**Background**

A large builder of packaging lines buys gripper parts from us and reopens the price every year. Its robots lift cartons, sheets and panels from stacks that are seldom level. It needs a vacuum suction cup that screws into the robot's gripper. The cup is a wear part, bought cheap and replaced often. We are a small maker of gripper parts.

**Goals**

- Lift 89 N at -0.5 bar on a smooth, dry surface at room temperature.
- Carry 4.5 kg in slow vertical lifts with a safety factor of two.
- Raise that payload at least 18 mm by the grip alone, to clear the stack.
- Seat on surfaces sloping up to 10° either way.
- Let a worn cup be changed by hand, without disturbing the joint at the gripper.
- In an overload, drop the work before the cup comes off the gripper.

**Constraints**

- Volume: 20,000 a year.
- Gripper port: G1/4 female, at least 12 mm deep, countersunk up to 13.4 mm. Some grippers instead have a G1/8 male stud, up to 8 mm long. Both kinds must be served.
- Cups stand in rows at 80 mm pitch, so none may exceed 80 mm across. Fitters reach them only from the work side.
- Height: at most 70 mm below a G1/4 port's face, or 80 mm below a G1/8 stud's shoulder.
- Mass: at most 60 g, since a gripper carries many.
- Air passage: at least 6 mm across everywhere.
- Environment: 0 to 60 °C, carton dust, about ten lifts a minute over two shifts.
- There is money for one set of dedicated tooling, and one person assembles. No step may wait for a cure.

## Design

**What the lift asks of the folds**

The payload weighs 4.5 × 9.81 = 44 N, so a factor of two gives the 89 N rating. At 0.05 MPa that needs 1,780 mm², a circle of 48 mm. The lip must be larger, because it has to seal beyond that circle and may start to peel at its edge. I choose a lip of 71.7 mm, which leaves 8 mm between neighbours at 80 mm pitch. It first touches on a 70.7 mm circle. The rated vacuum over that circle would give 196 N, but I don't count on it.

The folds pass the load on. The upper one runs from a 38.6 mm waist to a 55.8 mm rim. Its mean circle of 47 mm gives about 87 N. The last newtons stretch the folds slightly past their free length, as a spring. So the rating has no spare area, and the walls must not buckle before it is reached.

**Two folds, not one or three**

A spring plunger above a plain cup could provide the travel, but it adds sliding parts that carton dust would wear, and vacuum alone wouldn't raise the work. Folds give travel, tilt and return spring in one wall.

The lower fold's rim stands 13.6 mm above the lip, and the gap between the two rims is 9.4 mm. One fold would therefore close about 14 mm, short of the 18 mm wanted. Two close about 23 mm. A third at the same 11.5 mm spacing would put the lip 73 mm below the port, over the 70 mm limit. I settle on two folds and a cup 61.2 mm tall.

A 10° slope makes a difference of 59 × sin 10° = 10 mm across the larger fold, which the open folds can take, with 23 mm to close. When they are stacked they can't tilt, so the slope must be taken up at touch-down.

The fold walls are 1.9 mm thick. I estimate that they stay round up to 95 N, which leaves little over the rating. Bending stiffness goes with the cube of thickness, so a 1.6 mm wall would have only 60% of it, and I don't go thinner. A 2.1 mm bead round each rim acts as a hoop against going oval. The lip tapers from 1.9 mm at its root to 0.8 mm at its edge, so that the edge follows the surface.

**A soft cup that comes off its mould**

I choose TPU of 65 Shore A. It resists rubbing on cartons and is soft enough for the folds. Nitrile rubber would also work, but it must cure in the mould and its flash needs trimming. TPU is injection moulded, and 20,000 a year pays for one mould.

Two jaws form the outside and open sideways. A one-piece core forms the folds and the whole underside of the lip, so no seam crosses the seal. The price is a hard strip: the upper waist, 35 mm inside, must pass a 49 mm ridge on the core, a stretch of 40%. An air poppet in the core's top lifts the cup by its shoulder and blows it free.

The sprue runs down the socket pin to a disc gate across the throat, which is cut out afterwards. The thick shoulder beside it fills first and is packed from close by. From there the ceiling falls at 22° and the outside at 34°, so the wall thins towards the fold. The shoulder also backs the folds when they stack. It is slow to cool, and I accept the longer cycle.

**Holding a cup that must also come off**

Moulding the cup onto a metal insert would hold well, but every worn cup would take its insert with it and the port joint would be opened each time. A clamp ring adds a piece and needs a tool. Instead a fitting stays in the port, and the cup pushes onto its stem.

The cup has a plain socket, 12 mm across and 18 mm deep, in a 20 mm neck. The stem is 12.5 mm, with three barbs of 13.6 mm. The barbs stretch the socket by 13%, and the neck's 4 mm wall grips them, which makes the seal. I don't trust barbs alone with 89 N in soft TPU: my estimate is that they slip at 45 to 70 N. So the stem narrows to 9.8 mm through the cup's throat and ends in a 14.5 mm head that snaps behind it. The head's flat back, inside its rounded rim, is a ring from 9.8 to 13.5 mm, or 68 mm². At 89 N it presses on the cup with 1.3 MPa.

I estimate that this joint holds 135 N wet and more when dry. The folds should buckle and the lip peel before that, so an overload drops the work and leaves the cup in place.

**Turning a fitting that no spanner can reach**

The fitters come from the work side, so an outer hexagon is no use to them. I put a hexagon of 6.1 mm across flats inside the stem. It takes a 6 mm key through the cup's mouth and is also the narrowest part of the air passage.

The top end has a G1/4 male thread outside and a G1/8 female thread, 10 mm deep, inside it. That serves both kinds of gripper with one piece. It also leaves a wall of only 0.84 mm at the thread relief, between 11.4 mm outside and 9.73 mm inside. I set the tightening torque at 4 N m, which gives about 4 / (0.2 × 0.01316) = 1,520 N of pull. Over the relief's 27.7 mm² that is 55 MPa, and the twist adds at most 4,000 × 5.7 / 779 = 29 MPa of shear. Together they make about 75 MPa, or 90 MPa on a G1/8 stud, whose smaller thread pulls with 2,060 N. Free-cutting brass bears that, since even annealed it yields only at about 124 MPa.

The collar is 14.5 mm across. Round a 13.4 mm countersink it has 24 mm² left to bear on, so 63 MPa. It is a stop, not a seal: both threads are sealed with sealant. The G1/8 end face is 0.75 mm wide, too narrow for a washer.

Brass C360 cuts quickly, and the mass limit has room for it. Aluminium would be lighter, but its threads gall more easily. The piece is turned, drilled, tapped and threaded from bar in one chucking, then faced, broached and tumbled.

**Putting it together, and changing it**

The gate is cut out and the lip checked for nicks. The cup stands on a plate, and the soapy stem is pressed in by hand until the head snaps home and the collar meets the neck. Each cup is then leak-tested on a smooth plate. At the gripper, the fitter adds sealant and tightens with the key.

To change a cup, the fitter wets it, twists it clockwise, so as not to loosen the fitting, and pulls it off, then pushes a new one on with the palm. The fitting stays in the port. There are no cables; the vacuum arrives through the port.

**Check against the brief**

- Lift of 89 N at -0.5 bar: to be tested. The area just about gives it, and the folds' margin against buckling is thin.
- 4.5 kg with a factor of two: 89 / 44 = 2.0 at room temperature, subject to the same test, but missed by a warm cup. Sideways loads must stay light, because the folds sway.
- Raise of 18 mm: probably missed by 1 mm. I estimate that the folds close 21 mm with the payload, but the gripper's push at touch-down has already used about 4 mm of that, which leaves 17 mm. Before the mould is ordered, the folds must be reshaped to close at least 18 + 4 = 22 mm with the payload, even at 0 °C, where they are stiffest, without giving up any of the area that lifts.
- 10° slope: the open folds have the room; the seal on a slope is to be tested.
- Change by hand: no tool is needed, and the clockwise twist can't undo the port joint, but I expect a pull of about 135 N, which is heavy, and neighbouring lips leave only 8 mm for the fingers. To be tested. If fitters can't manage it, the head's rim must be rounded further to let go more easily, yet still hold longer than the folds in an overload.
- Overload drops the work first: to be tested, wet and dry.
- G1/4 port and G1/8 stud: both threads fit. The thin wall round a G1/8 stud is to be tested at 4 N m.
- Width: met, 71.7 mm when free, and about 79 mm even if the lip were pressed fully flat.
- Height: met, 61.7 mm below a G1/4 port and 70.4 mm below a G1/8 stud's shoulder. The full lift stretches the folds by about 3 mm, to 65 and 73 mm, which stays inside the limits of 70 and 80 mm.
- Access from the work side: met, by the key through the mouth.
- Mass: met on paper. The volumes give about 52 g of the 60 g allowed: 33 g of TPU and 18.5 g of brass. To be weighed.
- Air passage: met, 6.1 mm against 6 mm.
- 0 to 60 °C, dust and duty: missed when warm, and otherwise to be tested. A warm cup is softer and will lift less than its rating, so it could drop the work on someone. Before the mould is ordered, the folds must be made wide enough to lift 89 N at 60 °C, not thicker, since thick walls would close less and miss the raise by more. Still to be checked is that the wider folds stay round when warm, and that at room temperature they give way before the 135 N that a wet joint holds. The model still has the folds as described above, neither widened for this nor reshaped for the raise.
- One set of tooling, one assembler, no cure: met, with one mould and a push fit; 20,000 a year is about 80 a working day, or 6 minutes each. The thread sealant goes on later, at the gripper, and must be a kind that doesn't set, such as PTFE tape.
- Low price: not costed. The long cooling time and the broached hexagon are the first places to look.

design.py (build123d, millimetres) builds the pieces and their assembly, and ends with product, the parts list, where each made piece names the folder of its shop programs. Its other words: bodies: what moves as one, the first standing still; joins: how the copies of a body hold; joints: a tree, each at 0 in the pose drawn; springs: their two ends; order: each copy with the way it comes from, and how far; show: about six seconds of the product at work; part_of: the larger machine; yearly: how many are made in a year; spec: the ratings, loads, sizes and flows of such a product; turn: leaves its place by turning; tools: tool points with their payload.

FILE: design.py
"""Bellows vacuum cup, size 75, 2.5 folds, with a push-in fitting G1/4 male, G1/8 female."""

from math import ceil, cos, radians, sin, tan

from build123d import *


# Cup, outside. Z is the axis; the lip touches the work at z = 0.
LIP_D = 71.7
CUP_HEIGHT = 61.2
NECK_D = 20
FLARE_R = 15
SHOULDER_ANGLE = 34
UPPER_FOLD_D, UPPER_FOLD_Z = 55.8, 33.7
LOWER_FOLD_D, LOWER_FOLD_Z = 59, 22.2
BEAD_D = 2.1  # the hoop on each fold's rim
BEAD_PROUD = 0.3  # above the cones beside it
BEAD_BLEND_R = 0.8
FOLD_ANGLE = 45  # underside of both folds
SHELF_ANGLE = 3  # top face of the lower fold
UPPER_WAIST_R, LOWER_WAIST_R = 1, 1.6
LIP_ROOT_Z = 11.9
LIP_DOME_R = 33
LIP_EDGE_Z = 0.6

# Cup, inside
SOCKET_D, SOCKET_DEPTH = 12, 18
SOCKET_LEAD = 0.5
THROAT_D, THROAT_LENGTH = 9.5, 3
THROAT_LEAD = 0.8  # so that the head spreads the throat and doesn't drag it along
SEAT_D, CEILING_ANGLE = 17, 22  # the flat seat for the fitting's head, then a cone
WALL = 1.9  # of the folds: under the rated vacuum they stay round up to 95 N or more
CREASE_R = 0.6  # inside each fold's rim
LIP_ROOT_WALL, LIP_ROOT_ANGLE = 1.9, 15
LIP_UNDER_R = 38
SEAL_D = 70.7  # the circle that touches first; it leaves an edge 0.8 thick

# Fitting. Its origin is the underside of the collar.
FITTING_HEIGHT = 9.2
MALE_D, MALE_MINOR_D, MALE_PITCH = 13.157, 11.445, 25.4 / 19
FLANK_ANGLE, ROOT_FLAT = 55, MALE_PITCH / 6  # ISO 228; root and crest are drawn flat
FEMALE_D, FEMALE_DRILL_D, FEMALE_PITCH = 9.728, 8.8, 25.4 / 28  # ISO 228 G1/8, for a smaller male stud
FEMALE_DEPTH = 10  # one diameter
FEMALE_DRILL_DEPTH, DRILL_POINT = 26, 140  # hollows the stem, and leaves 9 of hexagon for the key
MOUTH_D = 9.9  # just over the female thread, to leave the end face its width
COLLAR_D, COLLAR_HEIGHT = 14.5, 0.5  # the stop on the port's face: 63 MPa at 4 N m round a countersink of 13.4
COLLAR_BACK = 1.5  # a cone under the thin collar bears the pull of the tightened thread
RELIEF_D, RELIEF_WIDTH = 11.4, 1.2
THREAD_RUN_OUT = 0.2  # into the relief
STEM_D = 12.5  # 0.5 tight in the socket
BARB_D, BARB_LAND, BARB_RAMP = 13.6, 0.5, 2.5
BARBS, FIRST_BARB, BARB_PITCH = 3, 4, 4.5
SHANK_D, SHANK_PLAY = 9.8, 0.3  # 0.3 tight in the throat, and 0.3 longer than it
# The barbs seal, and a head with a flat back and a rounded rim snaps behind the throat to carry the lift.
# Dry it holds 180 N or more, twice the lift; an overload buckles the folds and peels the lip before that.
# The cup is changed by hand: wetted, it pushes on with 70 to 95 N and twists off with a pull of about 135 N.
HEAD_D, HEAD_LAND, HEAD_RIM_R = 14.5, 0.7, 0.5
NOSE_LENGTH, TIP_D = 4, 8.5  # the lead-in for socket and throat
KEY_AF = 6.1  # air passage, and socket for an ISO 2936 hexagon key of 6
KEY_LEAD_D = 7.4

# Ratings
VACUUM_BAR, LIFT_N = -0.5, 89
PAYLOAD_KG = 4.5  # half the lift
STROKE = 24  # the folds touch from 22.5 on and spring back with 27 N
TOUCH_DOWN = 4  # the gripper's push on the work, 3 N
TILT = 15  # any way round the axis

# Places worked out from the sizes; points are (radius, height)
LEDGE_Z = CUP_HEIGHT - SOCKET_DEPTH
CEILING_Z = LEDGE_Z - THROAT_LENGTH
UPPER_BEAD = ((UPPER_FOLD_D - BEAD_D) / 2, UPPER_FOLD_Z)
LOWER_BEAD = ((LOWER_FOLD_D - BEAD_D) / 2, LOWER_FOLD_Z)
THREAD_DEPTH = (MALE_D - MALE_MINOR_D) / 2
THREAD_CHAMFER = (MALE_D - RELIEF_D) / 2
RELIEF_TOP = COLLAR_HEIGHT + RELIEF_WIDTH
THREAD_END = RELIEF_TOP - THREAD_RUN_OUT
THREAD_TURNS = ceil((FITTING_HEIGHT - THREAD_END) / MALE_PITCH)
BARB_TOPS = [-FIRST_BARB - k * BARB_PITCH for k in range(BARBS)]
STEP_CONE = (STEM_D - SHANK_D) / 2
HEAD_TOP = -(SOCKET_DEPTH + THROAT_LENGTH + SHANK_PLAY)
STEM_LENGTH = -HEAD_TOP + HEAD_LAND + NOSE_LENGTH
TOTAL_HEIGHT = CUP_HEIGHT + FITTING_HEIGHT


def cone(point, angle, offset=0):
    """A cone's line in the section: it rises outward at angle and passes offset above point."""
    return point[0] - offset * sin(radians(angle)), point[1] + offset * cos(radians(angle)), tan(radians(angle))


def at_radius(line, r):
    return r, line[1] + (r - line[0]) * line[2]


def at_height(line, z):
    return line[0] + (z - line[1]) / line[2], z


def meet(a, b):
    return at_radius(a, (at_radius(b, 0)[1] - at_radius(a, 0)[1]) / (a[2] - b[2]))


def corner(sketch, point):
    return sketch.vertices().sort_by_distance((*point, 0))[0]


def make_cup():
    """One moulding in TPU of 65 Shore A."""
    inset = BEAD_D / 2 - BEAD_PROUD
    shoulder = cone(UPPER_BEAD, -SHOULDER_ANGLE, inset)
    upper_under = cone(UPPER_BEAD, FOLD_ANGLE, -inset)
    shelf = cone(LOWER_BEAD, -SHELF_ANGLE, BEAD_D / 2)
    lower_under = cone(LOWER_BEAD, FOLD_ANGLE, -inset)
    flare = at_radius(shoulder, NECK_D / 2)
    upper_waist, lower_waist = meet(upper_under, shelf), at_height(lower_under, LIP_ROOT_Z)
    lip_edge, seal = (LIP_D / 2, LIP_EDGE_Z), (SEAL_D / 2, 0)

    ceiling = cone((SEAT_D / 2, CEILING_Z), -CEILING_ANGLE)
    upper_in = cone(upper_under, FOLD_ANGLE, WALL)
    shelf_in = cone(shelf, -SHELF_ANGLE, -WALL)
    lower_in = cone(lower_under, FOLD_ANGLE, WALL)
    upper_crease, lower_crease = meet(ceiling, upper_in), meet(shelf_in, lower_in)
    upper_waist_in = meet(upper_in, shelf_in)
    lower_waist_in = meet(lower_in, cone(lower_waist, -LIP_ROOT_ANGLE, -LIP_ROOT_WALL))

    with BuildPart() as cup:
        # Neck, flare, shoulder, two beaded folds and the domed lip
        with BuildSketch(Plane.XZ) as outside:
            with BuildLine():
                Polyline(lip_edge, seal, (0, 0), (0, CUP_HEIGHT), (NECK_D / 2, CUP_HEIGHT), flare,
                         shoulder[:2], upper_under[:2], upper_waist, shelf[:2], lower_under[:2], lower_waist)
                RadiusArc(lower_waist, lip_edge, LIP_DOME_R)
            make_face()
            fillet(corner(outside, flare), FLARE_R)
            fillet(corner(outside, upper_waist), UPPER_WAIST_R)
            fillet(corner(outside, lower_waist), LOWER_WAIST_R)
            with Locations(UPPER_BEAD, LOWER_BEAD):
                Circle(BEAD_D / 2)
            for line in (shoulder, upper_under, lower_under):
                fillet(corner(outside, at_radius(line, line[0] - BEAD_D / 3)), BEAD_BLEND_R)
        revolve(axis=Axis.Z)

        # The vacuum room under the conical ceiling; each waist stretches up to 40% as it leaves the core
        with BuildSketch(Plane.XZ) as room:
            with BuildLine():
                Polyline(seal, (0, 0), (0, CEILING_Z), ceiling[:2], upper_crease, upper_waist_in, lower_crease, lower_waist_in)
                RadiusArc(lower_waist_in, seal, LIP_UNDER_R)
            make_face()
            fillet([corner(room, upper_crease), corner(room, lower_crease)], CREASE_R)
            fillet(corner(room, upper_waist_in), UPPER_WAIST_R + WALL)
            fillet(corner(room, lower_waist_in), LOWER_WAIST_R + WALL)
        revolve(axis=Axis.Z, mode=Mode.SUBTRACT)

        # Plain socket, ledge and throat, as moulded: the stem widens them, and the neck by 1
        with Locations((0, 0, CUP_HEIGHT)):
            CounterBoreHole(THROAT_D / 2, SOCKET_D / 2, SOCKET_DEPTH)
        for z, lead in ((CUP_HEIGHT, SOCKET_LEAD), (LEDGE_Z, THROAT_LEAD)):
            chamfer(cup.edges().filter_by_position(Axis.Z, z - 0.01, z + 0.01).sort_by(SortBy.RADIUS)[0], lead)
    return cup.part


def fitting_outline():
    """The turned outline from the threaded end to the stem's tip."""
    points = [(RELIEF_D / 2, FITTING_HEIGHT), (MALE_D / 2, FITTING_HEIGHT - THREAD_CHAMFER),
              (MALE_D / 2, RELIEF_TOP + THREAD_CHAMFER), (RELIEF_D / 2, RELIEF_TOP), (RELIEF_D / 2, COLLAR_HEIGHT),
              (COLLAR_D / 2, COLLAR_HEIGHT), (COLLAR_D / 2, 0), (STEM_D / 2, -COLLAR_BACK)]
    for top in BARB_TOPS:
        points += [(STEM_D / 2, top), (BARB_D / 2, top), (BARB_D / 2, top - BARB_LAND), (STEM_D / 2, top - BARB_LAND - BARB_RAMP)]
    return points + [(STEM_D / 2, STEP_CONE - SOCKET_DEPTH), (SHANK_D / 2, -SOCKET_DEPTH), (SHANK_D / 2, HEAD_TOP),
                     (HEAD_D / 2, HEAD_TOP), (HEAD_D / 2, HEAD_TOP - HEAD_LAND), (TIP_D / 2, -STEM_LENGTH)]


def make_fitting():
    """A hollow brass nipple. It has no outer hexagon: a key tightens it through the cup's mouth.

    It is tightened to 4 N m with thread sealant, and stays in the port when the cup is changed.
    The G1/8 port seals on its thread too: the end face is too narrow for a washer.
    """
    drill_end = FITTING_HEIGHT - FEMALE_DRILL_DEPTH
    drill_tip = drill_end - FEMALE_DRILL_D / 2 / tan(radians(DRILL_POINT / 2))
    tap_end = FITTING_HEIGHT - FEMALE_DEPTH
    groove_depth = THREAD_DEPTH + 0.1  # the groove's section stands clear of the crest
    groove_half = ROOT_FLAT / 2 + groove_depth * tan(radians(FLANK_ANGLE / 2))

    with BuildPart() as fitting:
        # Thread blank, relief, collar, barbed stem, shank and rounded retaining head
        with BuildSketch(Plane.XZ) as turned:
            Polygon((0, -STEM_LENGTH), *reversed(fitting_outline()), (0, FITTING_HEIGHT), align=None)
            fillet(corner(turned, (HEAD_D / 2, HEAD_TOP)), HEAD_RIM_R)
        revolve(axis=Axis.Z)

        with BuildLine() as turn:
            Helix(MALE_PITCH, MALE_PITCH, MALE_MINOR_D / 2, center=(0, 0, THREAD_END))
        with BuildSketch(Plane.XZ):
            with Locations((MALE_MINOR_D / 2, THREAD_END)):
                Polygon((0, -ROOT_FLAT / 2), (groove_depth, -groove_half), (groove_depth, groove_half), (0, ROOT_FLAT / 2), align=None)
        groove = sweep(path=turn.wire(), is_frenet=True, mode=Mode.PRIVATE)
        for k in range(THREAD_TURNS):
            with Locations((0, 0, k * MALE_PITCH)):
                add(groove, mode=Mode.SUBTRACT)

        # Countersunk G1/8 port over its tap hole
        with BuildSketch(Plane.XZ):
            Polygon((0, drill_tip), (FEMALE_DRILL_D / 2, drill_end), (FEMALE_DRILL_D / 2, tap_end), (FEMALE_D / 2, tap_end),
                    (FEMALE_D / 2, FITTING_HEIGHT - (MOUTH_D - FEMALE_D) / 2), (MOUTH_D / 2, FITTING_HEIGHT), (0, FITTING_HEIGHT), align=None)
        revolve(axis=Axis.Z, mode=Mode.SUBTRACT)

        # Hexagon passage through the stem, with a lead-in for the key
        with BuildSketch(Plane.XY.offset(-STEM_LENGTH)):
            RegularPolygon(KEY_AF / 2, 6, major_radius=False)
        extrude(amount=STEM_LENGTH, mode=Mode.SUBTRACT)
        with Locations((0, 0, -STEM_LENGTH)):
            Cone(KEY_LEAD_D / 2, 0, KEY_LEAD_D / 2, align=(Align.CENTER, Align.CENTER, Align.MIN), mode=Mode.SUBTRACT)
    return fitting.part


if __name__ == "__main__":
    assembly = Compound(children=[
        Location((0, 0, 0)) * make_cup(),  # Cup-1
        Location((0, 0, CUP_HEIGHT)) * make_fitting(),  # Fitting-1
    ])

product = {
    "name": "Bellows vacuum cup 75, 2.5 folds, G1/4 male and G1/8 female",
    "yearly": 20000,
    "part_of": "robot's vacuum gripper",
    "pieces": {
        "Cup": {"folder": "cup", "material": "TPU", "finish": "#9b66ee plastic"},  # 65 Shore A, matt; a warm cup lifts less than its rating
        "Fitting": {"folder": "fitting", "material": "brass C360", "finish": "brass"},
    },
    # The cup belongs to both bodies: its lip stays on the work and its neck goes with the fitting
    "bodies": {"lip": ["Cup-1"], "neck": ["Fitting-1"]},
    # The stem is pressed into the socket, and its head also snaps behind the throat
    "joins": [["Fitting-1", "Cup-1", "press"]],
    # Nothing slides or pivots: the folds bend, about any level axis, and are their own guide and stop
    # Under vacuum they close 29 with no load and 21 with the payload, and stretch 3 at the full lift
    "joints": [{"name": "bellows", "type": "turn-slide", "on": "lip", "moves": "neck", "at": [0, 0, LOWER_FOLD_Z],
                "axis": [0, 0, 1], "about": [0, 1, 0], "range": {"slide": [-STROKE, 0], "turn": [-TILT, TILT]}}],
    # The folds are the return spring, free as drawn; its lower seat is the work under the lip
    "springs": [{"copy": "Cup-1", "from": ["lip", [0, 0, 0]], "to": ["neck", [0, 0, LEDGE_Z]]}],
    # Passive: there is no drive, cable or board. Ejector, valve and vacuum switch belong to the gripper.
    "tools": [{"on": "Cup-1", "at": [0, 0, 0], "payload_kg": PAYLOAD_KG}],
    # The wetted stem is pushed home by hand, through the stacked folds; no tool is needed
    "order": [{"put": ["Cup-1"]}, {"put": ["Fitting-1"], "from": [0, 0, 1], "travel": STEM_LENGTH + 2}],
    "show": [
        {"move": {"bellows.slide": -TOUCH_DOWN}, "seconds": 0.6},  # the gripper presses the lip on the work
        {"move": {"bellows.turn": TILT}, "seconds": 0.8},  # the folds take up a slant either way
        {"move": {"bellows.turn": -TILT}, "seconds": 1.2},
        {"move": {"bellows.turn": 0}, "seconds": 0.7},
        {"move": {"bellows.slide": -STROKE}, "seconds": 1.1},  # the vacuum draws the folds shut
        {"move": {"bellows.slide": -STROKE}, "seconds": 0.7},  # and holds the work
        {"move": {"bellows.slide": 0}, "seconds": 0.9},  # vented, they spring back
    ],
    "spec": {
        "size": [LIP_D, LIP_D, TOTAL_HEIGHT],
        "grams": 52,
        "mates": [["Fitting-1", "G1/4"], ["Fitting-1", "G1/8"]],
        "flows": [{"of": "air", "bar": VACUUM_BAR, "in": [0, 0, 1], "out": [0, 0, TOTAL_HEIGHT - 1], "bore": 6}],
        "loads": [{"on": "Fitting-1", "newtons": LIFT_N, "way": [0, 0, 1], "at": [0, 0, TOTAL_HEIGHT]}],
    },
}
